**Hand-over after the visit: handheld OTDR fibre tester**

The customer's crews install and repair fibre in offices and street cabinets. They need one handheld OTDR to find splices, breaks and losses on multimode fibre (850 and 1300 nm) and single-mode fibre (1310 and 1550 nm). They expect to take 5,000 a year.

**Optics.** Two SC ports to IEC 61754-4, one for each fibre type, and a power meter for 2.5 mm ferrules. The laser optics must come off for calibration or exchange while the rest stays with the crew. That should take a minute, with nothing but what is in a pocket, and no loose part may get lost.

**Other connections.** RJ45, two USB A hosts, mini USB, a 2.5 mm headset jack, and the customer's 12 V, 2 A adapter (plug 5.5 x 2.1 mm).

**Size.** It goes in a pouch of 200 x 155 x 90 mm and weighs at most 1.4 kg. The trace must be at least 95 mm wide. It must also work with gloves on, and stand unaided on a bench with the screen turned up.

**Duty.** Eight hours' work on a new battery, at 0 to 40 °C, in dust and splashes. Optical ports and sockets must be covered when unused, by covers that stay attached. It gets knocked on concrete. Their shoulder strap ends in snap hooks of 5 mm wire; each attachment must take 40 N. The ports must stand a 60 N tug towards the back. Housing round the battery must be UL 94 V-0.

**Cost.** €1,100 to make, complete.

**Our side.** We are an instrument maker who moulds plastics and assembles by hand. Our moulds can have straight slides but cannot unscrew threads. We have two fibre-splicing benches.

---

**Where a 30 mm bend leaves room**

The fibre sets the layout before the electronics do. I want no bend tighter than 30 mm, because ordinary single-mode fibre starts to lose light at 1550 nm. A track with rounded corners and straights for couplers and splices comes to about 100 x 103 mm. The optics must also come off, so they get their own module.

I could put that module above the screen unit. The base alone is about 175 mm long, and 103 mm more gives 278 mm against a pouch of 200. So the module goes on the back, and depth becomes the scarce dimension. From the front plane, the display ends at 9.7 mm, the main board lies at 14 to 15.6, the battery at 22.5 to 36.5, and the base's back is at 40. The module case ends at 78 and its soft bumpers at 80.

A 7 inch display is about 165 mm wide, which is over the limit before it has a housing. A 5 inch one has an outline of 121 x 76 and shows 108 x 65. It fits a shell 130 mm wide, and side grips bring that to 138. Twelve silicone keys below it serve gloved hands when touch does not. They travel 1 mm until a carbon pill bridges two pads.

**One detector for two fibres**

Each wavelength pair goes through a combiner and a 50:50 coupler to its port. The returns could go to two avalanche photodiodes, each with its own bias and amplifier. The cost aim decides against that: I merge both returns in a third coupler and buy one extended-range InGaAs diode for 800 to 1700 nm. The price is half the returned light, 1.5 dB on the one-way scale, and one more splice.

That makes eleven splices, or 55,000 a year. Over 220 days each bench makes 125 a day. The ABS tray therefore stays open until every splice is made, with combs for tubes and sleeves and tabs over the spare turns.

The port ferrules need their depth set exactly. A 0.5 mm collar on each lies between a fork in the case and the back of the SC adapter. The adapter floats 0.6 mm each way until the ferrule has centred it, and then a screwed mount clamps it. The ferrules lie in slow epoxy meanwhile, so that they can slide into place. Elastomer caps grip the mounts, and their straps are barbed into the case.

**Taking the optics off with a coin**

Four screws and a straight pull would work, but at nine turns each they take 36 turns. Two hooks at the top and two screws at the foot take 18. The hooks go under ledges in the base and the foot swings down through 5.5°. At the guide pins, 110 mm from the pivot, that lifts the foot 10.6 mm, which clears their 9 mm length. The pins enter first, then a shroud 7.5 mm long, and the contacts overlap only in the last 4 mm. The housings meet face to face, so the connector carries no clamping load.

The M4 screws are cold-headed steel with a coin slot. They back out 6.3 mm, more than their grip in the brass inserts, and a clip keeps them in the module.

The tug of 60 N acts nearly in line with the hooks, so each takes about 30 N if the two ports share it. At its tip, 3.2 mm out, that bends a root 16 wide and 2.5 deep: 30 x 3.2 / (16 x 2.5² / 6) = 6 MPa, little for PC-ABS. All on one port, the tug puts 48 N and 9 MPa on the nearer hook. The hooks slope at 30°, so the tug also pushes the module footwards with 60 x tan 30° = 35 N. The guide pins hold that even without the clamped screws: 17.5 N at 7.5 mm bends each, 4.6 mm thick with a 1.8 mm bore, at 14 MPa.

**Power and heat without openings**

A pack of 7.4 V and 6 Ah holds 44 Wh. At 5.3 W that is 8.4 hours. It has 1.5 mm to swell, a tenth of its thickness. The door lies under the module, closed by two toes and a sprung clip.

A fan would draw dust in, so the heat leaves through the skin. With about 0.08 m² of surface and 10 W/m²K, 5.3 W warms the skin by some 7 K on average. The processor's 1.3 W needs help. A 1 mm aluminium sheet takes it through a soft pad and carries it to both side walls, with 0.9 mm of air between the sheet and the battery's floor.

**Skin, knocks and sockets**

Aluminium housings would need no screening. But the four housings have about 0.1 m² of wall, and at 2 mm aluminium weighs 540 g against 230 g in PC-ABS. That would take my estimate of 1.2 kg to 1.5. So the housings are moulded PC-ABS with conductive lacquer inside, which the model doesn't list yet. The front shell, rear shell and battery door are V-0 grade. Threads are brass inserts or tapping screws, since we cannot unscrew a core.

Elastomer takes the knocks. A guard is moulded over the front shell and stands 1.5 mm proud of its face; grips and module bumpers are separate mouldings. The guard's foot and the bumpers' heels lie on one plane, which leans the tester back by 21°.

The RJ45, USB and power meter sit at the top. Tethered bungs would hang among the plugs, so I use two quarter-drum flaps that roll 76° out of the way. The USB sockets are a raised type, which lets a 16 x 8 mm plug body pass the open flap by about 0.5 mm. The guard has a lip that wipes on the drums and cheeks that brake them.

The strap eyes are zinc castings, each keyed in a pocket and held by one screw. For the 2.5 mm wire I take the outer bar as simply supported over 13 mm: 40 x 13 / 4 / 1.53 mm³ = 85 MPa, and zinc yields near 200.

**Building it**

1. Gasket, display, keypad and loudspeaker go into the front shell, and the key board is screwed over the keys.
2. The flaps are laid in their cradles and the main board is set on two pins.
3. The rear shell, with spreader and strap eyes fitted, closes over them with four screws through the board.
4. Grips, battery, stylus and door follow.
5. In the module, the acquisition board and tray are screwed to the cover, the fibres are spliced and stowed, and the ferrules are laid last.
6. The case closes over them. Adapters, mounts, caps and bumpers follow, then calibration.

**Check against the brief**

- **Wavelengths, ports and connections:** met. Optical range is to be tested, and so are the data links.
- **Pouch:** met as drawn, at 175 x 138 x 80 mm, also with the flaps open. The larger pack makes that 84 mm deep, which leaves 6 for the folded stay; whether it fits in that must be checked once it has a size.
- **Mass, 1.4 kg:** estimated at 1.2, or 1.26 with the larger pack but without the stay; to be weighed.
- **Trace width:** met, 108 mm.
- **Gloves:** to be tested. The arrow keys are 7 mm across with 5 mm between them, the smallest of the set.
- **Standing:** met at rest. I put the centre of mass about 20 mm ahead of the heels, so a press near the top of the screen tips it at roughly 12 N x 20 / 108 = 2 N. A hand must steady it, so the module needs a folding stay that reaches behind the heels; how far has to be worked out from a gloved finger's press.
- **Eight hours:** not shown: the 5.3 W must be measured, and it leaves out the USB hosts. On that figure a new pack gives 8.4 hours at room temperature. At 0 °C it gives less, perhaps 80 % or 6.7, so the pack must grow to 6 / 0.8 = 7.5 Ah, which costs some 4 mm of depth and 60 g, and that is to be tested. Aged to 80 %, the larger pack is back at 6 Ah: 8.4 hours at room temperature and 6.7 at 0 °C.
- **Adapter:** charging at 1 A and 8.4 V while running, with 1 A at 5 V drawn from the USB hosts, needs 18.7 W. At an assumed 85 % efficiency that is 1.8 A, too near 2 A to count as met before it is measured; the charger must cut its current when the input reaches 2 A. A full charge takes at least six hours, or 7.5 with the larger pack.
- **Exchange in a minute:** to be timed. The slot is 1.8 mm wide, so only a thin coin fits, such as a 5 euro cent piece. The screws stay captive.
- **Covers:** ports and top sockets have them; tightness to splashes and dust is to be tested, there and at the housings' seams, which have no gasket. Missed on the left side, where the supply, headset and mini USB jacks are open, and at the back while the module is away, where its socket is open. The left grip must run on into a soft flap that plugs the three jacks, and so needs its own mould. The module's socket needs a tethered cap; where that lies under the module has to be worked out. The two hook slots then open straight into the base as well, and must be closed from inside; whether splashes pass the battery door is to be tested.
- **0 to 40 °C:** to be tested at both ends. In air at 40 °C the skin averages 47, and lithium-polymer cells should not usually be charged above 45, so the charger must pause on the pack's thermistor.
- **Strap, 40 N:** the eye holds by calculation; its screw in plastic is to be tested. A 5 mm hook passes the screw's head with only 0.2 mm to spare, which casting and wire tolerances can use up, so the loop must be longer.
- **Tug, 60 N:** the hooks hold by calculation. The case's screws are to be tested, and so is whether a sideways pull makes an adapter slip within its float and load the glued ferrule.
- **Knocks:** to be tested.
- **V-0 round the battery:** met if the grade of both shells and the door is rated V-0 at 1 mm, the thickness of the door's toes; the battery's floor has 1.5.
- **Cost:** not costed; parts, mould shares and splicing hours must be summed against €1,100 before release. The single detector, the moulded housings, and one mount and one cap shape for both ports serve it.

I have yet to draw the larger pack, the stay, the grip's flap, the socket's cap, the longer strap loops and the closing of the hook slots into the model that follows. All six hold up its release.

design.py (build123d, millimetres) builds the pieces and their assembly, and ends with product, the parts list, where each made piece names the folder of its shop programs. Its other words: bodies: what moves as one, the first standing still; joins: how the copies of a body hold; joints: a tree, each at 0 in the pose drawn; after: joints that move first; holds_by: the pair that keeps a setting, or hand, or load; lifted: off the floor for this move; stops: copies that meet at the end of a range; couples: gears, screws, belts and cables; cables: drawn only; order: each copy with the way it comes from, and how far; show: about six seconds of the product at work; comes_out: pulls right out; flexes: a piece that bends as the hinge; limbs: a latch, tab or flap that bends as part of its piece; yearly: how many are made in a year; spec: the ratings, loads, sizes and flows of such a product; turn: leaves its place by turning; tools: tool points with their payload. Part 1 of 2:

FILE: design.py
"""Handheld modular OTDR: a base unit with screen, keys and battery, and a four-wavelength module on its back.

Housings and boards share one frame: X across, Y up the instrument from the module's foot, Z from the screen to the back.
The instrument stands leaning on the module's heel and the base's foot, so that its screen looks up.
"""
from functools import cache
from math import ceil, copysign, cos, radians, sin, tan

from build123d import *


LEAN, DEPTH, HEEL_R = 21, 80, 1.5
DRAFT, RIB_DRAFT, BOARD_T, FILM_T, LABEL_SINK = 1, 0.6, 1.6, 0.2, 0.3
INSERT_D, INSERT_L, CLEAR_D, WELL_D, TUBE_D, BOSS_D, SEAT_T = 3, 4, 2.4, 5.1, 8.2, 6, 2  # M2 screws
PILOT_D, PAD_T, PAD_W = 1.8, 6.6, 4.5  # 2.2 tapping screws
SLEEVE_D, SLEEVE_L, SOFT_SEAT = 3.2, 1.5, 1.8  # a screw through elastomer clamps a sleeve and squeezes the seat round it


# Base unit
FACE_Z, FLOOR_Z, SPLIT_Z, MAIN_Z, BACK_Z, WALL = 1.5, 3.5, 12, 14, 40, 2.2
MAIN_TOP, INNER_Z = MAIN_Z + BOARD_T, BACK_Z - WALL
SHELL_X, SHELL_R, FOOT_Y, CHIN_Y, SHOULDER_Y = 65, 3.5, -23, -4.5, 132.5
TOWER_X, TOWER_Y, BAY_X, WEB_X, BROW_Y = 54.7, 141.3, 52.3, (3.1, 6.1), 139
GUARD_X, GUARD_Z, EAR_Y, EAR_X, STRIP_Y, STRIP_Z = 66.5, 13.2, 145.5, 48.6, 141, 10.3
DECK_Y, DECK_T, METER_FLOOR_Y = 137.5, 2, 127
GROOVES, GROOVE_PITCH, GROOVE_Y, PANEL = 46, 2.3, (128, 140.2), (-47.4, -15.8, 127.6, 135.7)
BASE_LABEL, BASE_LABEL_AT = (60, 8), (-17, 122.6)
SHELL_SCREWS = [(s * x, y) for x, y in ((43, 7), (56.8, 120)) for s in (-1, 1)]
PIVOT_Y, PIVOT_Z, PIVOT_D = 129, 22.5, 3
FLAPS = {"left": (-51.9, 2.8), "right": (6.4, 51.9)}
DISC_R, DISC_T, DRUM_R, LIP_R, LIP_T, FLAP_SPAN, FLAP_OPEN, FLAP_TURN = 15, 2.3, (13.3, 14.8), (15.8, 17.3), 2.2, 95, 116, 76
WIPER_SQUEEZE, CRADLE_W, CRADLE_Z = 0.25, 4.6, PIVOT_Z - 0.7
EYE_X, EYE_Z, EYE_LOOP, EYE_WIRE, EYE_RISE, EYE_T, EYE_SCREW, EYE_SINK = 57.8, 28.5, (10.4, 13), 2.5, 60, 2, 1.9, 1
GRIP_Y, GRIP_Z, GRIP_W, GRIP_T, GRIP_SCREW_Y, GRIP_PEGS = (-9, 73), 23, 19, 4.2, -2, (31, 67)
FLUTES, FLUTE_PITCH, PEG_D = 4, 12, 3
STYLUS_D, STYLUS_L, STYLUS_Y, STYLUS_Z, SCOOP, SCOOP_Z = 4.5, 103, -11, 22, (3, 25, -26, -6.2), 14.5
NIBS, NIB_Z = [(-46, 1), (-16, -1), (-5, -1), (36, 1)], STYLUS_Z + 1.45  # x and side: staggered, so that the stylus bends past them
RECESS, RECESS_Z, RECESS_UNDER, DOOR_Z, LEAD_WAY = (-56.5, 56.5, 18, 92), 22.5, 21, 38, (-50, -24, 90, 105)
TOE_X, TOE_W, DOOR_PLAY = 38, 10, 0.25
CLIP_W, CLIP_LEG, CLIP_FOOT, LEDGE_Y, BARB, BARB_W, DISH, DISH_Z = 24, 1.3, 25.5, 97.3, 0.8, 3, (-8.5, 8.5, 95, 113.6), 32
BATTERY, BATTERY_PAD, BATTERY_PAD_X = (108, 71, 14), (6, 40, 2), 46  # a tenth of its thickness is free for swelling
BATTERY_X, BATTERY_Y = RECESS[0] + 0.4 + BATTERY[0] / 2, (RECESS[2] + RECESS[3]) / 2
DISPLAY, DISPLAY_Y, DISPLAY_Z, WINDOW, FOAM = (121, 76, 5.5), 77, 4.2, (110, 67), (50, 15.5, 6)
FOAM_X, BOARD_PINS, BOARD_PIN_D = 23, [(-55.5, 33), (55.5, 33)], 2
BOARD_POSTS, BOARD_POST_D = [(x, y) for x in (-FOAM_X, FOAM_X) for y in (44, 84)], 3.5
GASKET, GASKET_WINDOW = (120, 76, 1), (111, 68)
KEY_BOARD_Z, MAT, MAT_T, KEY_TRAVEL, PILL_D, PILL_T = 9, (-39.5, 39, -15, 34), 1.2, 1, 4, 0.5
START_KEY = (18, -8)
KEYS = {(22, 6.5): [START_KEY], (13, 6.5): [(x, y) for x in (9, 27) for y in (3.5, 15, 26.5)],
        (7, 7): [(-20 + x, 6 + y) for x, y in ((0, 0), (-12, 0), (12, 0), (0, -12), (0, 12))]}  # size: places
KEY_PLACES = [place for places in KEYS.values() for place in places]
LAMPS, MAT_SCREWS, KEY_BOSS_D = [(x, 29) for x in (-30, -21, -12)], [(-4.5, -10), (-4.5, 28)], 4.8
KEY_SCREWS = [(x, y) for x in (-45, 45) for y in (-10, 30)] + MAT_SCREWS
PROP_AT, PROP_D, SPEAKER, SPEAKER_AT = (-5, 17), 3, (11, 15, 3.5), (56.5, 20)
RJ45_X, USB_X = -39.8, (-14.2, -4.2)  # their shields' legs stand clear of the flap's discs
USB_FOOT = 2  # the sockets stand raised, so that a plug's body (16 x 8, USB 2.0) passes the open flap
PORT_Y, METER_X, METER_Z, NOSE_D, NOSE_Y = 135.3, 20, 25.5, 11, 138.2
METER_PIN_Y, METER_TABS = 110, [(13, 120), (41, 120)]  # two solder tabs take a tug on the patch plug
JACK_X, DC_Y, DC_H, PHONE_Y, PHONE_H, MINI_Y, MINI_H = -62.3, 100, 6.5, 111.2, 2.5, 86.5, 2
RJ45_PEG_Y, USB_LEG_Y, DC_PIN_X = PORT_Y - 10.9, PORT_Y - 15.1, JACK_X + 13.7
SOCKET_LEGS = {3.25: [(RJ45_X + s * 5.715, RJ45_PEG_Y) for s in (-1, 1)], 1.63: [(RJ45_X + s * 7.745, RJ45_PEG_Y - 3.05) for s in (-1, 1)],  # HR911105A
               1.6: [(DC_PIN_X, DC_Y), (DC_PIN_X - 6, DC_Y), (DC_PIN_X - 3, DC_Y - 4.7), *METER_TABS],  # PJ-102AH and power meter
               1.5: [(x + dx, USB_LEG_Y + dy) for x in USB_X for dx in (-2.72, 2.72) for dy in (-3.5, 3.5)]}  # holes as for Wurth 614004134726
CPU_AT, CPU, THERMAL_PAD, BATTERY_PLUG_AT = (20, 62), (27, 27, 2.7), (18, 18, 1), (-38.5, 99.5)
SPREADER, SPREADER_Z, SPREADER_T, SPREADER_BEND = (-52, 52, 22, 80), 19.1, 1, 1
WING_X, WING_Y, WING_Z = 62.3, (35, 63), 35
DISPLAY_PLUG_AT, KEY_PLUG_AT, KEY_CABLE_AT, SPEAKER_PLUG_AT = (5, 46), (-21, 28), (-21, 46), (44, 19)

FIX_X, FIX_Y, LINK_Y, LINK, LINK_Z = 53, 7, 9.5, (64, 7), 37
GUIDES, GUIDE_D, GUIDE_L, SHROUD_T, SHROUD_L = SHELL_SCREWS[:2], 4.6, 9, 1.4, 7.5  # the pins enter the wells of the lower screws
HOOK_X, HOOK_W, HOOK_T, HOOK_L, HOOK_Z, HOOK_SLOPE, HOOK_SLOT, SWING = 39, 16, 4, 3.2, 38.4, 30, 8, 5.5
HOOK_TIP_Z = HOOK_Z - HOOK_L * tan(radians(HOOK_SLOPE))

# Module
RIM_Z, CASE_Z, CASE_WALL, ACQ_Z = 42, 78, 1.9, 47.5
ACQ_TOP, CASE_IN = ACQ_Z + BOARD_T, CASE_Z - 2
CASE_X, CASE_R, CASE_FOOT, CASE_TOP, LIP_Y, LIP_Z = 58.6, 2.5, 1.4, 117.5, 119.8, 76.5
LUG_X, LUG_Y, LUG_Z, TOP_SCREW = 50, 125.5, 73.5, (55.5, 122.5)
BUMPER_X, BUMPER_Y, BUMPER_IN, BUMPER_FLARE, WAIST = 63.4, 128, 47.2, (44, 12), (60.8, 62)
BUMPER_PEGS = [(52.5, y) for y in (31, 65, 99)]
HEAD_D, HEAD_H, HEAD_CHAMFER, FIX_SEAT_Z = 10, 3.2, 1.1, 76.6
SLOT = (1.8, 1.5)  # no wider than the slotting saw cuts
FIX_D, FIX_PITCH, FIX_L, FIX_THREAD = 4, 0.7, 42.3, 8
CLIP_Z, CLIP_T, CLIP_GROOVE, FIX_TRAVEL = 45.5, 0.6, 3.2, 6.3
CASE_SCREWS = [(x, y) for x in (-50.7, 50.7) for y in (22, 109)]
PORT_X, PORT_Z, MOUNT, MOUNT_T, MOUNT_SCREW = 23.7, 61.5, (42, 17.6, 6.5), 3, 16
SC_BODY, SC_FLANGE, SC_ENDS = (12.8, 9.3), (22, 9.3, 1.5), (-7, 5)  # SC adapter, IEC 61754-4
SC_FLOAT, SC_GRIP = 0.6, 0.15  # the adapter follows its ferrule, and the mount bears on its flange before it meets the case
FERRULE_D, FERRULE_Y = 2.5, (104.8, 114)  # heel and tip
COLLAR_D, COLLAR_T, FORK_T, FORK_Z = 6, 0.5, 1.4, PORT_Z - 2  # the ferrule's collar lies between a fork of the case and the adapter
FORK_X, FORK_Y = SC_BODY[0] / 2 + SC_FLOAT + 0.2, CASE_TOP + SC_ENDS[0] - COLLAR_T
CAP, CAP_T, TAB, STRAP_W, STRAP_OUT = (45.6, 21.4, 10.3), 1.6, (41, 20, 17.5), 8.4, 13.2
PORT_LABEL, PORT_LABEL_Y, SERIAL_LABEL, SERIAL_LABEL_Y, LASER_LABEL, LASER_LABEL_Y = (82.6, 54.4), 84.5, (62, 31.6), 29.8, (36.2, 18), 69.5
FIBRE_R, TRACK_R, TRACK_X, SPOOL_R, SPOOL_IN = 30.5, 32.3, 16, 30, 3
TRAY_Z, TRAY_T, TRAY_TOP, TRAY_SCREWS = 60, 1.5, 71, [(x, y) for x in (-14, 14) for y in (18.5, 82)]
OPTIC_D, OPTIC_Y, OPTIC_XS = 3, (38, 73), [-46.7 + 4.2 * i for i in range(5)]
SPLICE_D, SPLICE_L, SPLICE_XS, COMB_Y = 2.3, 25, [29.6 + 3.5 * i for i in range(6)], (47, 64)
LASERS, APD_X, DIODE_W, DIODE_L = {"850": -51, "1300": -43, "1310": -35, "1550": -27}, 30, 7, 24
LASER_Y, APD_Y = OPTIC_Y[1] - DIODE_L, OPTIC_Y[0] + DIODE_L
CAN, CAN_AT, CAN_T, CAN_BEND, CAN_RELIEF, CAN_NOTCH = (16, 42, 8), (APD_X, APD_Y - 5), 0.3, 0.3, 0.4, (3, 5)

CUT = Mode.SUBTRACT


def draw(outline, z0, z1, draft=DRAFT, mode=Mode.ADD):
    """A flat outline at z0, drawn to z1 and narrowing on the way by the draft (widening, if that is negative)."""
    solids = [Solid.extrude(face, (0, 0, z1 - z0)) for face in outline.faces()]
    if draft:
        solids = [solid.draft(solid.faces().sort_by(Axis.Z)[1:-1], Plane.XY, draft if z1 > z0 else -draft) for solid in solids]
    add([solid.moved(Pos(Z=z0)) for solid in solids], mode=mode)


def block(x0, x1, y0, y1, z0, z1, r=0, draft=DRAFT, mode=Mode.ADD):
    with BuildSketch(mode=Mode.PRIVATE) as outline:
        with Locations(((x0 + x1) / 2, (y0 + y1) / 2)):
            Rectangle(abs(x1 - x0), abs(y1 - y0))
        if r:
            fillet(outline.vertices(), r)
    draw(outline.sketch, z0, z1, draft, mode)


def pad(w, h, z0, z1, r=0, draft=DRAFT, mode=Mode.ADD):
    block(-w / 2, w / 2, -h / 2, h / 2, z0, z1, r, draft, mode)


def post(d, z0, z1, draft=RIB_DRAFT, mode=Mode.ADD):
    with BuildSketch(mode=Mode.PRIVATE) as outline:
        Circle(d / 2)
    draw(outline.sketch, z0, z1, draft, mode)


def across(points, x0, x1, mode=Mode.ADD):
    """A section of (y, z) points, drawn from x0 to x1."""
    add(Solid.extrude(Face(Wire.make_polygon([(x0, y, z) for y, z in points])), (x1 - x0, 0, 0)), mode=mode)


def turned(points):
    """A solid of revolution about Z, from (r, z) points."""
    with BuildPart() as piece:
        with BuildSketch(Plane.XZ):
            Polygon(*points, align=None)
        revolve(axis=Axis.Z)
    return piece.part


def grown(box, by):
    return box[0] - by, box[1] + by, box[2] - by, box[3] + by


def both(x, y):
    return (-x, y), (x, y)


def screw_tubes(places, board_top, inner, outer):
    """Tubes from the back wall down to a board, with wells for M2 heads."""
    with Locations(*places):
        post(TUBE_D, inner, board_top)
        post(WELL_D, outer, board_top + SEAT_T, mode=CUT)
        post(CLEAR_D, board_top, board_top + SEAT_T, 0, CUT)


def about_pivot(r, x0, x1, mode=Mode.ADD):
    """A cylinder about the flaps' axis."""
    with Locations(((x0 + x1) / 2, PIVOT_Y, PIVOT_Z)):
        Cylinder(r, x1 - x0, rotation=(0, 90, 0), mode=mode)


def barbed_peg(wall):
    """A soft peg that is pushed through a wall below z = 0"""
    r = PEG_D / 2
    add(turned([(0, 0), (r - 0.05, 0), (r - 0.05, -wall - 0.05), (r + 0.35, -wall - 0.05), (r - 0.7, -wall - 2.3), (0, -wall - 2.3)]))


# ---------------------------------------------------------------- base unit
STAND = Pos(Z=HEEL_R) * Rot(90 + LEAN, 0, 0) * Pos(0, -HEEL_R, HEEL_R - DEPTH)
GROUND = Plane(STAND.inverse())
SHOULDER = Pos(0, SHOULDER_Y, SPLIT_Z) * Rot(DRAFT - 90, 0, 0)
EYES = [SHOULDER * Pos(s * EYE_X, SPLIT_Z - EYE_Z, -EYE_SINK) * Rot(Z=90 - 90 * s) for s in (-1, 1)]
GRIP_X = SHELL_X - (GRIP_Z - SPLIT_Z) * tan(radians(DRAFT))
GRIPS = [Pos(s * GRIP_X, 0, GRIP_Z) * Rot(Y=s * (90 - DRAFT)) for s in (-1, 1)]
LEFT_SIDE = Pos(JACK_X, 0, MAIN_TOP) * Rot(Y=-90)
DECK = Pos(0, DECK_Y, 0) * Rot(X=-90)


@cache
def front_body(inset=0):
    with BuildPart() as body:
        z = FACE_Z + inset
        block(*grown((-SHELL_X, SHELL_X, FOOT_Y, SHOULDER_Y), -inset), SPLIT_Z, z, SHELL_R - inset)
        block(*grown((-TOWER_X, TOWER_X, 100, BROW_Y), -inset), SPLIT_Z, z)
        if not inset:  # fins that carry the guard's ears
            with Locations(*both(60, SHOULDER_Y)):
                block(-1.1, 1.1, -1, 9, SPLIT_Z, z)
    return body.part


def flap_way(mode=CUT):
    block(-BAY_X, BAY_X, SHOULDER_Y, EAR_Y, SPLIT_Z, STRIP_Z - 1.3, mode=mode)


@cache
def make_front_shell():
    """Tray round screen and keys"""
    with BuildPart() as shell:
        add(front_body())
        add(front_body(FLOOR_Z - FACE_Z), mode=CUT)
        fillet([e for e in shell.edges() if abs(e.center().Z - FLOOR_Z) < 0.01], 0.6)
        flap_way()
        with Locations(*SHELL_SCREWS):
            post(BOSS_D + 0.4, FLOOR_Z, MAIN_Z)
            post(INSERT_D, MAIN_Z, FLOOR_Z, mode=CUT)
        for s in (-1, 1):
            with Locations((0, DISPLAY_Y - 27), (0, DISPLAY_Y + 29)):  # ribs locate display and rear shell, and carry the board
                block(s * (DISPLAY[0] / 2 + 0.2), s * (SHELL_X - 1), -0.8, 0.8, FLOOR_Z, SPLIT_Z, draft=RIB_DRAFT)
                block(s * (DISPLAY[0] / 2 + 0.4), s * (SHELL_X - WALL - 0.15), -0.65, 0.65, SPLIT_Z, MAIN_Z, draft=RIB_DRAFT)
            with Locations((0, DISPLAY_Y + s * (DISPLAY[1] / 2 + 0.9))):
                pad(50, 1.4, FLOOR_Z, 8)
        with Locations(*both(BAY_X + 1.1, PIVOT_Y), (sum(WEB_X) / 2, PIVOT_Y)):  # fingers cradle the flaps' pins
            pad(2.4, CRADLE_W, FLOOR_Z, CRADLE_Z, draft=RIB_DRAFT)
        about_pivot(PIVOT_D / 2 + 0.2, -TOWER_X, TOWER_X, CUT)
        stop_y = PIVOT_Y + DRUM_R[1] * sin(radians(FLAP_OPEN + FLAP_SPAN)) + 0.05
        for x0, x1 in FLAPS.values():  # walls stop the open flaps and shut their well off from the display
            block(x0 + DISC_T + 0.5, x1 - DISC_T - 0.5, stop_y - 1.4, stop_y, FLOOR_Z, STRIP_Z + 0.5, draft=RIB_DRAFT)
        with Locations(*BOARD_PINS):  # they locate the main board before the shells close
            post(BOARD_PIN_D + 1.6, FLOOR_Z, MAIN_Z)
            post(BOARD_PIN_D, MAIN_Z, MAIN_TOP + 2.7)
        block(*grown(MAT, -0.1), FLOOR_Z, KEY_BOARD_Z - MAT_T + 0.25, 3)  # frame that seals on the keypad
        block(*grown(MAT, -1.6), KEY_BOARD_Z, FLOOR_Z, 1.5, mode=CUT)
        with Locations(*both(MAT[1] + 0.3, SHELL_SCREWS[0][1])):  # webs tie it to the lower bosses
            pad(2.4, 3, FLOOR_Z, KEY_BOARD_Z - MAT_T - 0.2)
        with Locations(*KEY_SCREWS):
            post(KEY_BOSS_D, FLOOR_Z, KEY_BOARD_Z)
            post(PILOT_D, KEY_BOARD_Z, FLOOR_Z, 0, CUT)
        with Locations(PROP_AT):  # carries the board behind the module's socket
            post(PROP_D, FLOOR_Z, MAIN_Z)
        for (w, h), places in KEYS.items():
            with Locations(*places):
                pad(w + 0.6, h + 0.6, FACE_Z, FLOOR_Z, h / 2 - 0.2, 0, CUT)
        with Locations(*LAMPS):
            post(3.2, FACE_Z, FLOOR_Z, 0, CUT)
        with Locations(SPEAKER_AT), GridLocations(3, 3.5, 2, 3):
            post(1.5, FACE_Z, FLOOR_Z, 0, CUT)
        with Locations((0, DISPLAY_Y)):
            pad(WINDOW[0] + 2, WINDOW[1] + 2, FACE_Z, FLOOR_Z, 2, 25, CUT)
    return shell.part


@cache
def make_guard():
    """Elastomer moulded round the front shell: foot, ears, the cheeks that brake the flaps, and the lip that seals on them."""
    with BuildPart() as guard:
        block(-GUARD_X, GUARD_X, -40, EAR_Y, 0, GUARD_Z)
        split(bisect_by=GROUND)
        fillet([e for e in guard.edges() if 1 < e.center().Z < GUARD_Z - 1], 5.5)
        fillet(guard.faces().sort_by(Axis.Z)[0].edges(), FACE_Z)
        with BuildSketch(mode=Mode.PRIVATE) as notch:
            Polygon((-EAR_X, STRIP_Y), (EAR_X, STRIP_Y), (EAR_X + 0.6, EAR_Y - 2), (EAR_X + 6, EAR_Y + 2), (-EAR_X - 6, EAR_Y + 2), (-EAR_X - 0.6, EAR_Y - 2), align=None)
        draw(notch.sketch, GUARD_Z, 0, RIB_DRAFT, CUT)
        block(-BAY_X, BAY_X, SHOULDER_Y, EAR_Y + 1, GUARD_Z, STRIP_Z, mode=CUT)
        with BuildPart() as cheeks:
            for s in (-1, 1):
                block(s * (BAY_X - 1.6), s * (TOWER_X + 1.7), SHOULDER_Y + 0.2, EAR_Y - 0.4, STRIP_Z + 1.5, BACK_Z, draft=RIB_DRAFT)
            with BuildSketch(Plane.YZ):
                with BuildLine():
                    arch = ThreePointArc((EAR_Y - 0.4, PIVOT_Z - 3), (EAR_Y - 1.6, PIVOT_Z + 8), (TOWER_Y - 0.8, BACK_Z))
                    Polyline(arch @ 1, (EAR_Y + 1, BACK_Z), (EAR_Y + 1, PIVOT_Z - 3), arch @ 0)
                make_face()
            extrude(amount=GUARD_X, both=True, mode=CUT)
            block(-TOWER_X - 0.4, TOWER_X + 0.4, 120, EAR_Y, BACK_Z, BACK_Z - 5.5, draft=RIB_DRAFT, mode=CUT)
        block(-TOWER_X - 0.35, TOWER_X + 0.35, 120, TOWER_Y + 0.35, BACK_Z, SPLIT_Z, draft=RIB_DRAFT, mode=CUT)
        block(-SHELL_X - 0.1, SHELL_X + 0.1, FOOT_Y - 0.1, SHOULDER_Y + 0.1, GUARD_Z, SPLIT_Z, SHELL_R, mode=CUT)
        block(-BAY_X, BAY_X, SHOULDER_Y, TOWER_Y, GUARD_Z, STRIP_Z, mode=CUT)
        with BuildPart():  # wiping lip
            block(0.2 - BAY_X, BAY_X - 0.2, BROW_Y - 0.2, STRIP_Y, STRIP_Z, GUARD_Z, draft=RIB_DRAFT)
            about_pivot(DRUM_R[1] - WIPER_SQUEEZE, -BAY_X, BAY_X, CUT)
            for x0, x1 in ((-BAY_X, FLAPS["left"][0] + DISC_T), (FLAPS["left"][1] - DISC_T, FLAPS["right"][0] + DISC_T), (FLAPS["right"][1] - DISC_T, BAY_X)):
                about_pivot(DISC_R + 0.1, x0, x1, CUT)
        add(front_body(), mode=CUT)
        block(-SHELL_X + 3, SHELL_X - 3, FOOT_Y + 3, SHOULDER_Y - 1.5, 0, FACE_Z, 3, 10, CUT)
    return guard.part

@cache
def rear_body(inset=0):
    with BuildPart() as body:
        block(*grown((-SHELL_X, SHELL_X, -40, SHOULDER_Y), -inset), SPLIT_Z, BACK_Z - inset)
        split(bisect_by=Plane((0, FOOT_Y, SPLIT_Z), z_dir=(0, BACK_Z - SPLIT_Z, FOOT_Y - CHIN_Y)).offset(inset))
        fillet([e for e in body.edges() if SPLIT_Z + 1 < e.center().Z < INNER_Z - 1], SHELL_R - inset)
        fillet(body.faces().sort_by(Axis.Z)[-1].edges(), max(SHELL_R - 1 - inset, 0.5))
    return body.part


def eye_foot(play=0):
    with BuildSketch(mode=Mode.PRIVATE) as foot:
        with BuildLine():
            nose = ThreePointArc((EYE_SCREW + 1.5, -2.6 - play), (EYE_SCREW + 3 + play, 0), (EYE_SCREW + 1.5, 2.6 + play))
            Polyline(nose @ 1, (0, 4.3 + play), (0, -4.3 - play), nose @ 0)
        make_face()
    return foot.sketch


def deck_holes(over=1):
    """Windows over the RJ45 jack and the USB sockets, and the pockets and holes that key the strap eyes."""
    with Locations(DECK * Pos(RJ45_X, -MAIN_TOP - 6.8)):
        pad(12.6, 12, -DECK_T - 0.2, over, draft=0)
    with Locations(*(DECK * Pos(x, -MAIN_TOP - 7.6 - USB_FOOT / 2) for x in USB_X)):
        pad(5.4, 13.2 + USB_FOOT, -DECK_T - 0.2, over, draft=0)
    with Locations(*(DECK * Pos(x, -EYE_Z, SHOULDER_Y - DECK_Y) for x, _ in both(EYE_X + EYE_SCREW, 0))):
        post(PILOT_D, -PAD_T - 1.5, over + 5, 0)
    with Locations(*EYES):
        draw(eye_foot(0.1), 0, over + 6, -3)
        block(-EYE_WIRE / 2 - 0.05, EYE_WIRE - 0.3, -EYE_LOOP[1] / 2, EYE_LOOP[1] / 2, 0, over + 6, 1, -3)


def side_holes(over=1):
    """Holes for the grips' screws and pegs on both sides, and for three jacks on the left."""
    for s in (-1, 1):
        with Locations(Pos(s * GRIP_X, 0, GRIP_Z) * Rot(Y=s * 90)):
            with Locations((0, GRIP_SCREW_Y)):
                post(PILOT_D, -PAD_T - 0.5, over, 0)
            with Locations(*((0, y) for y in GRIP_PEGS)):
                post(PEG_D, -WALL - 0.3, over, 0)
    with Locations(LEFT_SIDE):
        for y, high, w, h, r in ((DC_Y, DC_H, 11.5, 11.5, 5.5), (PHONE_Y, PHONE_H, 8.5, 8.5, 4), (MINI_Y, MINI_H, 9.2, 11.6, 1.5)):  # the plugs' bodies pass
            with Locations((high, y)):
                pad(w, h, 0, over + 3, r, 0)


def catch_windows(mode=CUT):
    """Windows under the ledges that hold the door's toes and barbs, the module's hooks and the stylus."""
    with Locations(*both(TOE_X, RECESS[2])):
        block(-TOE_W / 2 - 0.6, TOE_W / 2 + 0.6, -3.5, 0.7, RECESS_UNDER - 1, INNER_Z, mode=mode)
    with Locations(*both((CLIP_W - BARB_W) / 2, LEDGE_Y)):
        block(-BARB_W / 2 - 1.3, BARB_W / 2 + 1.3, -0.7, 3, RECESS_UNDER - 1, INNER_Z, mode=mode)
    with Locations(*both(HOOK_X, CASE_TOP + 0.3)):
        across([(-HOOK_SLOT, BACK_Z), (0, BACK_Z), (0, HOOK_Z), (HOOK_L, HOOK_TIP_Z), (HOOK_L, HOOK_TIP_Z - 1), (-HOOK_SLOT, HOOK_TIP_Z - 1)],
               -HOOK_W / 2 - 0.6, HOOK_W / 2 + 0.6, mode)
    with Locations(*((x, STYLUS_Y + s * (STYLUS_D / 2 + 0.25)) for x, s in NIBS)):
        pad(6, 1.9, MAIN_TOP, NIB_Z, mode=mode)


def stylus_groove(top, wall=0, mode=Mode.ADD):
    """With a scoop, open to the foot, that lets a fingertip under the stylus; wall grows it all round"""
    with Locations((0, STYLUS_Y)):
        pad(STYLUS_L + 1.5 + 2 * wall, STYLUS_D + 2 + 2 * wall, top, STYLUS_Z - STYLUS_D / 2 - wall, 1 + wall / 2, RIB_DRAFT, mode)
    block(*grown(SCOOP, wall), top, SCOOP_Z - wall, 1 + wall / 2, RIB_DRAFT, mode)


def battery_bay(top, wall=0, mode=Mode.ADD):
    """The recess, the pocket of the door's clip and the finger's dish behind it; wall grows them all round"""
    block(*grown(RECESS, wall), top, RECESS_Z - min(wall, RECESS_Z - RECESS_UNDER), 1.5 + wall, mode=mode)
    block(*grown((-CLIP_W / 2 - 0.8, CLIP_W / 2 + 0.8, RECESS[3] - 3, LEDGE_Y), wall), top, CLIP_FOOT - 1 - wall, 0.5 + wall, mode=mode)
    block(*grown(DISH, wall), top, DISH_Z - wall, 2 + wall, mode=mode)


def tower(half=TOWER_X, z=BACK_Z):
    block(-half, half, 100, TOWER_Y, SPLIT_Z, z, draft=RIB_DRAFT)


@cache
def make_rear_shell():
    with BuildPart() as shell:
        add(rear_body())
        tower()
        with BuildPart(mode=CUT):
            add(rear_body(WALL))
            block(-TOWER_X - 0.5, TOWER_X + 0.5, PIVOT_Y - 7, TOWER_Y, INNER_Z + 0.2, MAIN_TOP, mode=CUT)
        for x0, x1 in ((-BAY_X, WEB_X[0]), (WEB_X[1], BAY_X)):  # bays of the two flaps
            block(x0, x1, 110, 150, SPLIT_Z, INNER_Z, draft=RIB_DRAFT, mode=CUT)
        across([(TOWER_Y - 1.7, SPLIT_Z), (TOWER_Y + 0.1, SPLIT_Z), (TOWER_Y + 0.1, SPLIT_Z + 2)], WEB_X[0] - 1, WEB_X[1] + 1, CUT)
        with BuildPart():  # crest between them, flush with their discs
            for z in (SPLIT_Z, INNER_Z):
                block(*WEB_X, TOWER_Y - 1, EAR_Y, PIVOT_Z, z, draft=RIB_DRAFT)
            about_pivot(DISC_R, WEB_X[0] - 1, WEB_X[1] + 1, Mode.INTERSECT)
        half = [(CRADLE_W / 2 + 0.15, SPLIT_Z), (CRADLE_W / 2, CRADLE_Z + 0.1), (PIVOT_D / 2 + 0.2, PIVOT_Z + 0.2), (PIVOT_D / 2 + 0.15, PIVOT_Z + PIVOT_D / 2 + 0.15)]
        with Locations((0, PIVOT_Y)):  # slots that funnel the flaps' pins in
            across(half + [(-y, z) for y, z in reversed(half)], -TOWER_X - 1, TOWER_X + 1, CUT)
        left, right = ((x0 + DISC_T + 0.3, x1 - DISC_T - 0.1) for x0, x1 in FLAPS.values())
        block(*left, DECK_Y - DECK_T, DECK_Y + 0.2, INNER_Z, SPLIT_Z + 1, draft=0.5)
        block(*right, DECK_Y - DECK_T, DECK_Y + 0.05, INNER_Z, METER_Z + NOSE_D / 2 + 0.3, draft=0.5)
        block(*right, METER_FLOOR_Y - DECK_T, METER_FLOOR_Y + 0.2, INNER_Z, SPLIT_Z + 0.5, draft=0.5)
        with Locations((METER_X, METER_FLOOR_Y - 1)):
            pad(NOSE_D + 1, 4, SPLIT_Z, METER_Z + NOSE_D / 2 + 0.3, mode=CUT)

        battery_bay(INNER_Z, 1.7)
        battery_bay(BACK_Z, mode=CUT)
        block(*LEAD_WAY, BACK_Z, RECESS_UNDER, 1.5, mode=CUT)
        with Locations(*((x, y) for x in (-53.5, -18, 18, 53.5) for y in RECESS[2:])):  # ribs guide the battery and carry the door
            pad(1.6, 2.6, RECESS_Z, DOOR_Z, draft=RIB_DRAFT)
        with Locations((0, sum(SPREADER[2:]) / 2)), GridLocations(35, 0, 3, 1):  # ribs hold the heat spreader off the battery's floor
            pad(1.5, SPREADER[3] - SPREADER[2] - 6, RECESS_UNDER, SPREADER_Z + SPREADER_T)
        with Locations(*BOARD_POSTS):  # back the board against the display's pads
            post(BOARD_POST_D, RECESS_UNDER, MAIN_TOP)
        with Locations(*both(HOOK_X, CASE_TOP)):  # ledges of the module's hooks
            block(-HOOK_W / 2, HOOK_W / 2, 0, HOOK_L + 2, INNER_Z, HOOK_TIP_Z)
        with BuildPart():
            stylus_groove(INNER_Z, 2)
            add(rear_body(WALL / 2), mode=Mode.INTERSECT)
        stylus_groove(BACK_Z, mode=CUT)
        catch_windows()
        with Locations(*((x, STYLUS_Y + s * (STYLUS_D / 2 + 0.5)) for x, s in NIBS)):
            pad(5, 2, NIB_Z, NIB_Z + 1.2, draft=20)

        screw_tubes(SHELL_SCREWS, MAIN_TOP, INNER_Z, BACK_Z)
        with Locations(*both(FIX_X, FIX_Y)):
            post(9.5, INNER_Z, BACK_Z - 9)
            post(FIX_D + 1, BACK_Z, BACK_Z - 7.5, 0.5, CUT)
        with Locations((0, LINK_Y)):
            pad(LINK[0] + 2 * SHROUD_T + 2, LINK[1] + 2 * SHROUD_T + 2, INNER_Z, BACK_Z, 1, 0, CUT)
        for s in (-1, 1):  # pads for the screws of grips and strap eyes, and ribs that steady the upper tubes
            with Locations((s * (EYE_X + EYE_SCREW), SHOULDER_Y)):
                block(-s * PAD_W / 2, s * (PAD_W - 1), -WALL - 1, -1.5, INNER_Z, EYE_Z - 3, draft=RIB_DRAFT)
                block(-PAD_W / 2, PAD_W / 2, -PAD_T - 0.6, -1.5, INNER_Z, EYE_Z - 3, PAD_W / 2 - 0.2, RIB_DRAFT)
                block(s * PAD_W / 2, s * (PAD_W - 1), -PAD_T - 2, -WALL - 1, SPLIT_Z, INNER_Z - 0.5, draft=0.5, mode=CUT)  # room for the core between pad and wall
            block(s * (SHELL_SCREWS[-1][0] + WELL_D / 2 + 0.5), s * (SHELL_X - 1.5), SHELL_SCREWS[-1][1] - 0.7, SHELL_SCREWS[-1][1] + 0.7, INNER_Z, MAIN_TOP + 0.5, draft=0.5)
            block(s * (GRIP_X - PAD_T), s * (GRIP_X - 1.5), GRIP_SCREW_Y - PAD_W / 2, GRIP_SCREW_Y + PAD_W / 2, INNER_Z, GRIP_Z - 3, draft=RIB_DRAFT)
        with BuildPart(mode=CUT):
            deck_holes()
            side_holes()

        with BuildSketch(mode=Mode.PRIVATE) as ribbing:
            for i in range(GROOVES):
                x = (i - (GROOVES - 1) / 2) * GROOVE_PITCH
                low = PANEL[3] + 0.7 if PANEL[0] - 0.8 < x < PANEL[1] + 0.8 else GROOVE_Y[0]
                with Locations((x, (low + GROOVE_Y[1]) / 2)):
                    SlotOverall(GROOVE_Y[1] - low, 1.5, rotation=90)
        draw(ribbing.sketch, BACK_Z, BACK_Z - 0.5, 40, CUT)
        block(*PANEL, BACK_Z, BACK_Z - 0.5, 1, 10, CUT)
        for x, w in ((BASE_LABEL_AT[0], BASE_LABEL[0] + 0.6), (29.5, 29)):
            with Locations((x, BASE_LABEL_AT[1])):
                pad(w, BASE_LABEL[1] + 0.6, BACK_Z, BACK_Z - LABEL_SINK, 1, 10, CUT)
    return shell.part


def flap_room(length, mode=CUT):
    pad(length - 2 * DISC_T + 0.5, 60, -DISC_R - 1, DISC_R + 10, draft=RIB_DRAFT, mode=mode)


@cache
def make_flap(side):
    """A piece of drum with a finger lip, between two discs on stub pins; the axis is X."""
    length = FLAPS[side][1] - FLAPS[side][0]
    half = length / 2
    with BuildPart() as flap:
        with BuildSketch():
            Polygon((-half - 1.6, 0), (half + 1.6, 0), (half + 1.6, PIVOT_D / 2), (half, PIVOT_D / 2), (half - 0.35, DISC_R),
                    (0.35 - half, DISC_R), (-half, PIVOT_D / 2), (-half - 1.6, PIVOT_D / 2), align=None)
        revolve(axis=Axis.X)
        flap_room(length)
        with BuildSketch(Plane.XY.rotated((90 - FLAP_SPAN / 2, 0, 0))):
            with Locations((0, sum(DRUM_R) / 2)):
                Rectangle(length - 2, DRUM_R[1] - DRUM_R[0])
        revolve(axis=Axis.X, revolution_arc=FLAP_SPAN)
        with BuildSketch(Plane.XY.rotated((90 - FLAP_SPAN / 2, 0, 0))) as lip:
            with BuildLine():
                end = half - DISC_T - 0.5
                crown = ThreePointArc((-end, LIP_R[0]), (0, LIP_R[1]), (end, LIP_R[0]))
                Polyline(crown @ 1, (end, DRUM_R[0] + 0.5), (-end, DRUM_R[0] + 0.5), crown @ 0)
            make_face()
            fillet([v for v in lip.vertices() if v.Y > DRUM_R[1]], 1)
        extrude(amount=LIP_T)
    return flap.part


@cache
def make_strap_eye():
    """A leaning loop on a flat foot; the foot's underside is z = 0."""
    with BuildPart() as eye:
        with BuildSketch(Plane(Pos(Z=EYE_T / 2) * Rot(Y=-EYE_RISE)), mode=Mode.PRIVATE) as loop:
            with Locations((EYE_LOOP[0] / 2, 0)):
                RectangleRounded(*EYE_LOOP, 3)
        path = loop.sketch.wire()
        with BuildSketch(Plane(path @ 0, z_dir=path % 0)):
            Circle(EYE_WIRE / 2)
        sweep(path=path)
        draw(eye_foot(), 0, EYE_T, 0)
        block(-2, 2, -4.4, 4.4, EYE_T, EYE_T + 1, draft=0, mode=CUT)
        split(bisect_by=Plane.XY)
        with Locations((EYE_SCREW, 0)):
            post(CLEAR_D, 0, EYE_T, 0, CUT)
    return eye.part


@cache
def make_grip():
    """Fluted bumper for either side of the base."""
    with BuildPart() as grip:
        block(-GRIP_W / 2, GRIP_W / 2, *GRIP_Y, 0, GRIP_T, 6)
        fillet(grip.faces().sort_by(Axis.Z)[-1].edges(), 2)
        across([(GRIP_Y[0] + 12, GRIP_T + 0.1), (GRIP_Y[0] + 36, GRIP_T - 1.2), (GRIP_Y[1], GRIP_T - 1.2), (GRIP_Y[1], GRIP_T + 0.1)], -GRIP_W, GRIP_W, CUT)
        with Locations(*((0, GRIP_Y[1] - FLUTE_PITCH * (i + 1), GRIP_T + 1) for i in range(FLUTES))):
            Cylinder(3, 2 * GRIP_W, rotation=(0, 90, 0), mode=CUT)
        with Locations(*((0, y) for y in GRIP_PEGS)):
            barbed_peg(WALL)
        with Locations((0, GRIP_SCREW_Y)):
            post(5, GRIP_T, SOFT_SEAT, 2, CUT)
            post(SLEEVE_D + 0.1, 0, SOFT_SEAT, 0, CUT)
    return grip.part


def clip_u(inset, half=CLIP_W / 2):
    """The outside of the door's U-shaped clip, or with an inset the gap between its legs."""
    root, free, foot = RECESS[3] - 0.8 + inset, LEDGE_Y - 0.3 - inset, CLIP_FOOT + inset
    with BuildPart() as clip:
        with BuildSketch(Plane.YZ) as side:
            Polygon((root, BACK_Z - 0.2), (root + 0.4, foot), (free - 1, foot), (free, INNER_Z - 1), (free + 0.1 * inset, BACK_Z - 0.2), align=None)
            fillet(side.vertices().group_by(Axis.Y)[0], 2.1 - inset)
        extrude(amount=half, both=True)
    return clip.part


@cache
def make_battery_door():
    """Two toes at the foot; at the top a U-shaped clip, whose free leg a finger pushes in and lifts by its lip"""
    top, catch, free = BACK_Z - 0.2, INNER_Z - DOOR_PLAY, LEDGE_Y - 0.3
    with BuildPart() as door:
        block(*grown(RECESS, -0.3), DOOR_Z, top, 1.3)
        block(*grown(LEAD_WAY, -0.3), DOOR_Z, top, 1.3)
        with Locations(*both(TOE_X, RECESS[2])):
            block(-TOE_W / 2, TOE_W / 2, -2, 2.6, catch, catch - 1, draft=5)
            block(-TOE_W / 2, TOE_W / 2, 0.3, 2.6, catch, DOOR_Z, draft=0)
        with BuildPart():
            add(clip_u(0))
            add(clip_u(CLIP_LEG), mode=CUT)
            with Locations(*both((CLIP_W - BARB_W) / 2, 0)):
                across([(free - 0.5, catch), (LEDGE_Y + BARB, catch), (LEDGE_Y + BARB, catch - 0.5), (free - 0.5, catch - 3.5)], -BARB_W / 2, BARB_W / 2)
            block(DISH[0] + 1, DISH[1] - 1, free - 0.5, free + 1.4, top, top - 1.2, draft=0)
            block(-CLIP_W / 2, CLIP_W / 2, RECESS[3] - 2, DISH[3], top, CLIP_FOOT - 1, mode=Mode.INTERSECT)
    return door.part


def make_heat_spreader():
    """Spreads the processor's heat behind an air gap, and leads it by two wings to the side walls"""
    with BuildPart() as spreader:
        block(*SPREADER, SPREADER_Z, SPREADER_Z + SPREADER_T, 2, 0)
        with BuildSketch(Plane.XZ.offset(-WING_Y[1])):
            with Locations((0, WING_Z)):
                for inset, mode in ((0, Mode.ADD), (SPREADER_T, CUT)):
                    RectangleRounded(2 * (WING_X - inset), 2 * (WING_Z - SPREADER_Z - inset), SPREADER_BEND + SPREADER_T - inset, mode=mode)
            split(bisect_by=Plane.ZX.offset(WING_Z), keep=Keep.BOTTOM)
        extrude(amount=WING_Y[1] - WING_Y[0])
        with Locations(*BOARD_POSTS[::2]):
            post(BOARD_POST_D + 0.3, SPREADER_Z, SPREADER_Z + SPREADER_T, 0, CUT)
    return spreader.part


@cache
def make_keypad():
    """Twelve keys on thin webs, each with a stem for its carbon pill, and three light pipes"""
    top = KEY_BOARD_Z - MAT_T
    with BuildPart() as mat:
        block(*MAT, top, KEY_BOARD_Z, 3, 0)
        for (w, h), places in KEYS.items():
            with Locations(*places):
                pad(w + 4, h + 4, top, top - 1.8, h / 2 + 1.5, 40)
                pad(w, h, top - 1.8, 0.3, h / 2 - 0.5)
                pad(w + 3, h + 3, KEY_BOARD_Z, top, h / 2 + 1, 0, CUT)
                pad(w + 3, h + 3, top, top - 1.2, h / 2 + 1, 40, CUT)
                post(PILL_D + 0.4, top - 1.2, KEY_BOARD_Z - KEY_TRAVEL - PILL_T)
        with Locations(*LAMPS):
            post(5.6, top, top - 1.2)
            post(3, top - 1.2, FACE_Z)
            post(3.8, KEY_BOARD_Z, top - 0.2, mode=CUT)
        with Locations(*((x, 0) for x in sorted({x for x, _ in KEY_PLACES}))):  # channels vent the keys into the housing
            block(-0.6, 0.6, *MAT[2:], KEY_BOARD_Z, KEY_BOARD_Z - 0.4, mode=CUT)
        for places, d in (([PROP_AT], PROP_D), (MAT_SCREWS, KEY_BOSS_D)):  # it seals on the posts that pass through it
            with Locations(*places):
                post(d - 0.5, top, KEY_BOARD_Z, 0, CUT)
    return mat.part


def make_pill():
    top = KEY_BOARD_Z - KEY_TRAVEL
    return turned([(0, top - PILL_T), (PILL_D / 2, top - PILL_T), (PILL_D / 2, top), (0, top)])


def make_stylus():
    r = STYLUS_D / 2
    rings = [(r - dr, z + dz) for z in (74, 78, 82, 86) for dr, dz in ((0, 0), (0.4, 0.5), (0, 1))]
    return turned([(0, 0), (r - 0.5, 0), (r, 0.5), *rings, (r, 90), (0.6, STYLUS_L), (0, STYLUS_L)])


def make_sheet(w, h, t=FILM_T, r=1):
    """Labels and pads."""
    with BuildPart() as sheet:
        pad(w, h, 0, t, r, 0)
    return sheet.part


def make_display_gasket():
    with BuildPart() as gasket:
        add(make_sheet(*GASKET))
        pad(*GASKET_WINDOW, 0, GASKET[2], 1, 0, CUT)
    return gasket.part


def make_main_board(legs=SOCKET_LEGS):
    """Slots let the flaps' discs pass; legs are the large holes of the sockets, by size"""
    with BuildPart() as board:
        with BuildSketch() as outline:
            x, ear, slot = 61.5, BAY_X + 0.2, PIVOT_Y - DISC_R - 0.5
            Polygon((-x, -4), (x, -4), (x, 124.5), (ear, 124.5), (ear, slot), (49, slot), (49, 124.5), (9.3, 124.5), (9.3, slot),
                    (0.1, slot), (0.1, 133.5), (-49.3, 133.5), (-49.3, slot), (-ear, slot), (-ear, 124.5), (-x, 124.5), align=None)
            fillet(outline.vertices(), 1)
            for d, places in {2.2: SHELL_SCREWS + BOARD_PINS, **legs}.items():
                with Locations(*places):
                    Circle(d / 2, mode=CUT)
        extrude(amount=BOARD_T)
    return board.part


def make_key_board():
    with BuildPart() as board:
        block(-50, 50, MAT[2] - 1, MAT[3] + 2.5, 0, BOARD_T, 2, 0)
        for places, d in ((KEY_SCREWS, 2.4), (SHELL_SCREWS[:2], BOSS_D + 1), ([PROP_AT], PROP_D + 0.4)):
            with Locations(*places):
                post(d, 0, BOARD_T, 0, CUT)
    return board.part

# ---------------------------------------------------------------- module
CASE = (-CASE_X, CASE_X, CASE_FOOT, CASE_TOP)
PORTS = [Pos(s * PORT_X, CASE_TOP, PORT_Z) * Rot(X=-90) for s in (-1, 1)]


def port_holes(over=1):
    """In the case's top: each adapter's window, the seat of the ferrule's collar behind it, two pilot holes and the strap's slot."""
    with Locations(*PORTS):
        pad(SC_BODY[0] + 2 * SC_FLOAT, SC_BODY[1] + 2 * SC_FLOAT, -2.6, over, draft=0)
        pad(COLLAR_D + 2 * SC_FLOAT, COLLAR_D + 2 * SC_FLOAT, FORK_Y - CASE_TOP, over, draft=0)
        with Locations(*both(MOUNT_SCREW, 0)):
            post(PILOT_D, -PAD_T - 0.5, over, 0)
        with Locations((0, 0.4 - STRAP_OUT)):
            pad(STRAP_W + 1.1, 1.6, -2.6, over, draft=0)


def port_deck(mode=CUT):
    block(1.5 - LUG_X, LUG_X - 1.5, CASE_TOP, LUG_Y + 5, RIM_Z, LIP_Z, draft=0, mode=mode)


def case_room(mode=CUT):
    block(*grown(CASE, -CASE_WALL), RIM_Z, CASE_IN, 0.8, RIB_DRAFT, mode)
    for s in (-1, 1):
        block(s * (LUG_X + CASE_WALL), s * (CASE_X - CASE_WALL), 100, LUG_Y - CASE_WALL, RIM_Z, LUG_Z - 2, 0.8, RIB_DRAFT, mode)


@cache
def make_module_case():
    with BuildPart() as case:
        block(*CASE[:3], CASE_TOP + 0.4, RIM_Z, CASE_Z, CASE_R, RIB_DRAFT)
        port_deck()
        block(0.1 - BUMPER_IN, BUMPER_IN - 0.1, CASE_TOP - 1, LIP_Y, LIP_Z, CASE_Z)
        fillet(case.faces().sort_by(Axis.Z)[-1].edges().sort_by(Axis.Y)[-1], 0.6)
        for s in (-1, 1):  # lugs under the bumpers
            block(s * LUG_X, s * CASE_X, 100, LUG_Y, RIM_Z, LUG_Z, CASE_R, RIB_DRAFT)
        case_room()
        fillet([e for e in case.edges() if abs(e.center().Z - CASE_IN) < 0.01], 0.6)
        with Locations(*((copysign(CASE_X - 3, x), y) for x, y in CASE_SCREWS)):  # ribs tie the screws' tubes to the walls
            pad(4, 1.4, CASE_IN, ACQ_TOP + 0.5, draft=0.5)
        for s in (-1, 1):
            block(s * (LUG_X + 1), s * (CASE_X - 1), TOP_SCREW[1] - 3, LUG_Y - 1, LUG_Z - 1, LUG_Z - 6)
            block(s * (FIX_X - 7.5), s * (CASE_X - 1), CASE_FOOT + 1, FIX_Y + 7.5, CASE_IN, FIX_SEAT_Z - 2)  # seats of the fixing screws
            block(s * (FIX_X - 4.3), s * (CASE_X - 1), CASE_FOOT + 1, FIX_Y + 4.3, CASE_IN, CLIP_Z + CLIP_T + FIX_TRAVEL, 1, RIB_DRAFT)
            block(s * (FIX_X - 5.6), s * (CASE_X + 1), 0, FIX_Y + 5.6, CASE_Z, FIX_SEAT_Z, mode=CUT)
        with Locations(*both(FIX_X, FIX_Y)):
            post(4.8, CLIP_Z, FIX_SEAT_Z, 0.5, CUT)
            post(8.2, RIM_Z, CLIP_Z + CLIP_T + FIX_TRAVEL, mode=CUT)  # the clip runs clear of the walls
        with Locations(*both(*TOP_SCREW)):
            post(INSERT_D, LUG_Z, LUG_Z - 6, mode=CUT)
        with Locations(*(place for peg in BUMPER_PEGS for place in both(*peg))):
            post(PEG_D, CASE_IN, CASE_Z, 0, CUT)
        screw_tubes(CASE_SCREWS, ACQ_TOP, CASE_IN, CASE_Z)
        with Locations(*((s * PORT_X + x, CASE_TOP) for s in (-1, 1) for x in (-MOUNT_SCREW, MOUNT_SCREW))):
            block(-PAD_W / 2, PAD_W / 2, -PAD_T - 0.2, -1, CASE_IN, PORT_Z - 3, draft=RIB_DRAFT)
        with Locations(*both(PORT_X, FORK_Y)):  # forks set the ferrules' depth in the adapters and take the patch plugs' springs
            block(-FORK_X - FORK_T, FORK_X + FORK_T, -FORK_T, 0.35, CASE_IN, FORK_Z, draft=RIB_DRAFT)
            for s in (-1, 1):
                block(s * FORK_X, s * (FORK_X + FORK_T), -FORK_T, CASE_TOP - FORK_Y - 1, CASE_IN, FORK_Z, draft=RIB_DRAFT)
            pad(OPTIC_D + 2 * SC_FLOAT, 3 * FORK_T, FORK_Z, PORT_Z + OPTIC_D / 2 + SC_FLOAT, mode=CUT)
        with BuildPart(mode=CUT):
            port_holes()
        for (w, h), y, margin in ((PORT_LABEL, PORT_LABEL_Y, 0.8), (SERIAL_LABEL, SERIAL_LABEL_Y, 3)):
            with Locations((0, y)):
                pad(w + margin, h + margin, CASE_Z, CASE_Z - LABEL_SINK, 1.2, 10, CUT)
    return case.part


def swing_room():
    """Lets the module swing about the cover's top edge."""
    across([(CASE_TOP, BACK_Z), (CASE_TOP + 12, BACK_Z), (CASE_TOP + 12, BACK_Z + 12 * tan(radians(SWING + 1)))], -BUMPER_X - 1, BUMPER_X + 1, CUT)


@cache
def make_module_cover():
    """Two rigid hooks go under the base's ledges; then the foot swings down on two pins, and a shroud guards the plug"""
    top, tip = HOOK_Z - 0.05, HOOK_TIP_Z - 0.05
    with BuildPart() as cover:
        block(*CASE, RIM_Z, BACK_Z, CASE_R)
        for s in (-1, 1):
            block(s * LUG_X, s * CASE_X, 100, LUG_Y, RIM_Z, BACK_Z, CASE_R)
            with Locations((s * (CASE_X - CASE_WALL - 0.8), 65)):  # tongues locate the case
                pad(1.3, 80, RIM_Z, RIM_Z + 2.5)
        swing_room()
        with Locations((0, CASE_FOOT + CASE_WALL + 0.8), (0, CASE_TOP - CASE_WALL - 0.8)):
            pad(88, 1.3, RIM_Z, RIM_Z + 2.5)
        with Locations((0, CASE_SCREWS[-1][1])):  # a rib takes the hooks' load to the upper screws
            pad(2 * CASE_SCREWS[-1][0], 1.6, RIM_Z, ACQ_Z - 0.5)
        with Locations(*CASE_SCREWS, *TRAY_SCREWS):
            post(BOSS_D + 0.2, RIM_Z, ACQ_Z)
            post(INSERT_D, ACQ_Z, RIM_Z - 0.3, mode=CUT)
        with Locations(*GUIDES):
            post(GUIDE_D, BACK_Z, BACK_Z - GUIDE_L + 1.5)
            post(GUIDE_D - 0.17, BACK_Z - GUIDE_L + 1.5, BACK_Z - GUIDE_L, 35)
            post(1.8, RIM_Z, BACK_Z - 4, mode=CUT)
        with BuildPart(mode=Mode.PRIVATE) as hook:
            across([(-HOOK_T, RIM_Z), (0, RIM_Z), (0.1, top), (HOOK_L + 0.1, tip), (HOOK_L + 0.1, tip - 1.2), (1, tip - 1.2), (0.1 - HOOK_T, top)], -HOOK_W / 2, HOOK_W / 2)
            with BuildSketch(mode=Mode.PRIVATE) as plan:  # its sides taper, and lead it into the slot
                half = [(HOOK_W / 2, -HOOK_T - 1), (HOOK_W / 2, 0.1), (HOOK_W / 2 - 2.5, HOOK_L + 1)]
                Polygon(*half, *((-x, y) for x, y in reversed(half)), align=None)
            draw(plan.sketch, RIM_Z, tip - 2, mode=Mode.INTERSECT)
        with Locations(*both(HOOK_X, CASE_TOP)):
            add(hook.part)
        with Locations(*both(FIX_X, FIX_Y)):
            post(4.5, BACK_Z, RIM_Z, 0, CUT)
        with Locations((0, LINK_Y)):
            pad(LINK[0] + 2 * SHROUD_T + 1, LINK[1] + 2 * SHROUD_T + 1, BACK_Z, BACK_Z - SHROUD_L, 1.5, RIB_DRAFT)
            pad(LINK[0] + 1.2, LINK[1] + 1.2, BACK_Z - SHROUD_L, RIM_Z, 0.5, RIB_DRAFT, CUT)
    return cover.part


@cache
def make_module_bumper(side=1):
    """A waisted shoe over one side of the case; side -1 is the left."""
    with BuildPart() as bumper:
        with BuildSketch(mode=Mode.PRIVATE) as outline:
            with BuildLine():
                waist = ThreePointArc((BUMPER_X - 0.4, 22), WAIST, (BUMPER_X, 105))
                flare_x, flare_y = BUMPER_FLARE
                Polyline(waist @ 1, (BUMPER_X, BUMPER_Y), (BUMPER_IN, BUMPER_Y), (BUMPER_IN, flare_y + 3), (flare_x, flare_y), (flare_x, 0), (BUMPER_X - 0.4, 0), waist @ 0)
            make_face()
            fillet([v for v in outline.vertices() if v.X > 60 and not 20 < v.Y < 110], 3)
            fillet([v for v in outline.vertices() if v.X < 50], 2)
        draw(outline.sketch, DEPTH, BACK_Z + 0.3, RIB_DRAFT)
        fillet(bumper.faces().sort_by(Axis.Z)[-1].edges(), HEEL_R)
        block(0, CASE_X + 0.1, CASE_FOOT - 0.1, CASE_TOP + 0.5, BACK_Z, CASE_Z, CASE_R, RIB_DRAFT, CUT)
        block(LUG_X - 0.1, CASE_X + 0.1, 100, LUG_Y + 0.1, BACK_Z, LUG_Z, CASE_R, RIB_DRAFT, CUT)
        with Locations(*((x, y, CASE_Z) for x, y in BUMPER_PEGS)):
            barbed_peg(CASE_Z - CASE_IN)
        with Locations(TOP_SCREW):
            post(6.3, DEPTH, LUG_Z + SOFT_SEAT, 4, CUT)
            post(SLEEVE_D + 0.1, LUG_Z, LUG_Z + SOFT_SEAT, 0, CUT)
        with Locations((FIX_X, FIX_Y)):
            post(HEAD_D + 0.7, DEPTH, CASE_Z, mode=CUT)
        fillet([wire.edge() for wire in bumper.faces().sort_by(Axis.Z)[-1].inner_wires()], 0.4)
        swing_room()
    return bumper.part if side > 0 else bumper.part.mirror(Plane.YZ)


def make_fixing_screw():
    """Captive M4 screw with a coin slot and a groove for its clip; the head bears at z = 0."""
    groove = CLIP_Z - FIX_SEAT_Z
    with BuildPart() as screw:
        post(HEAD_D, 0, HEAD_H, 0)
        chamfer(screw.edges().sort_by(Axis.Z)[-1], HEAD_CHAMFER)
        post(FIX_D, 0, -FIX_L, 0)
        chamfer(screw.edges().sort_by(Axis.Z)[0], 0.4)
        add(make_ring(CLIP_GROOVE, FIX_D + 1, groove - 0.03, groove + CLIP_T + 0.02), mode=CUT)
        pad(HEAD_D + 1, SLOT[0], HEAD_H, HEAD_H - SLOT[1], draft=0, mode=CUT)
    return screw.part
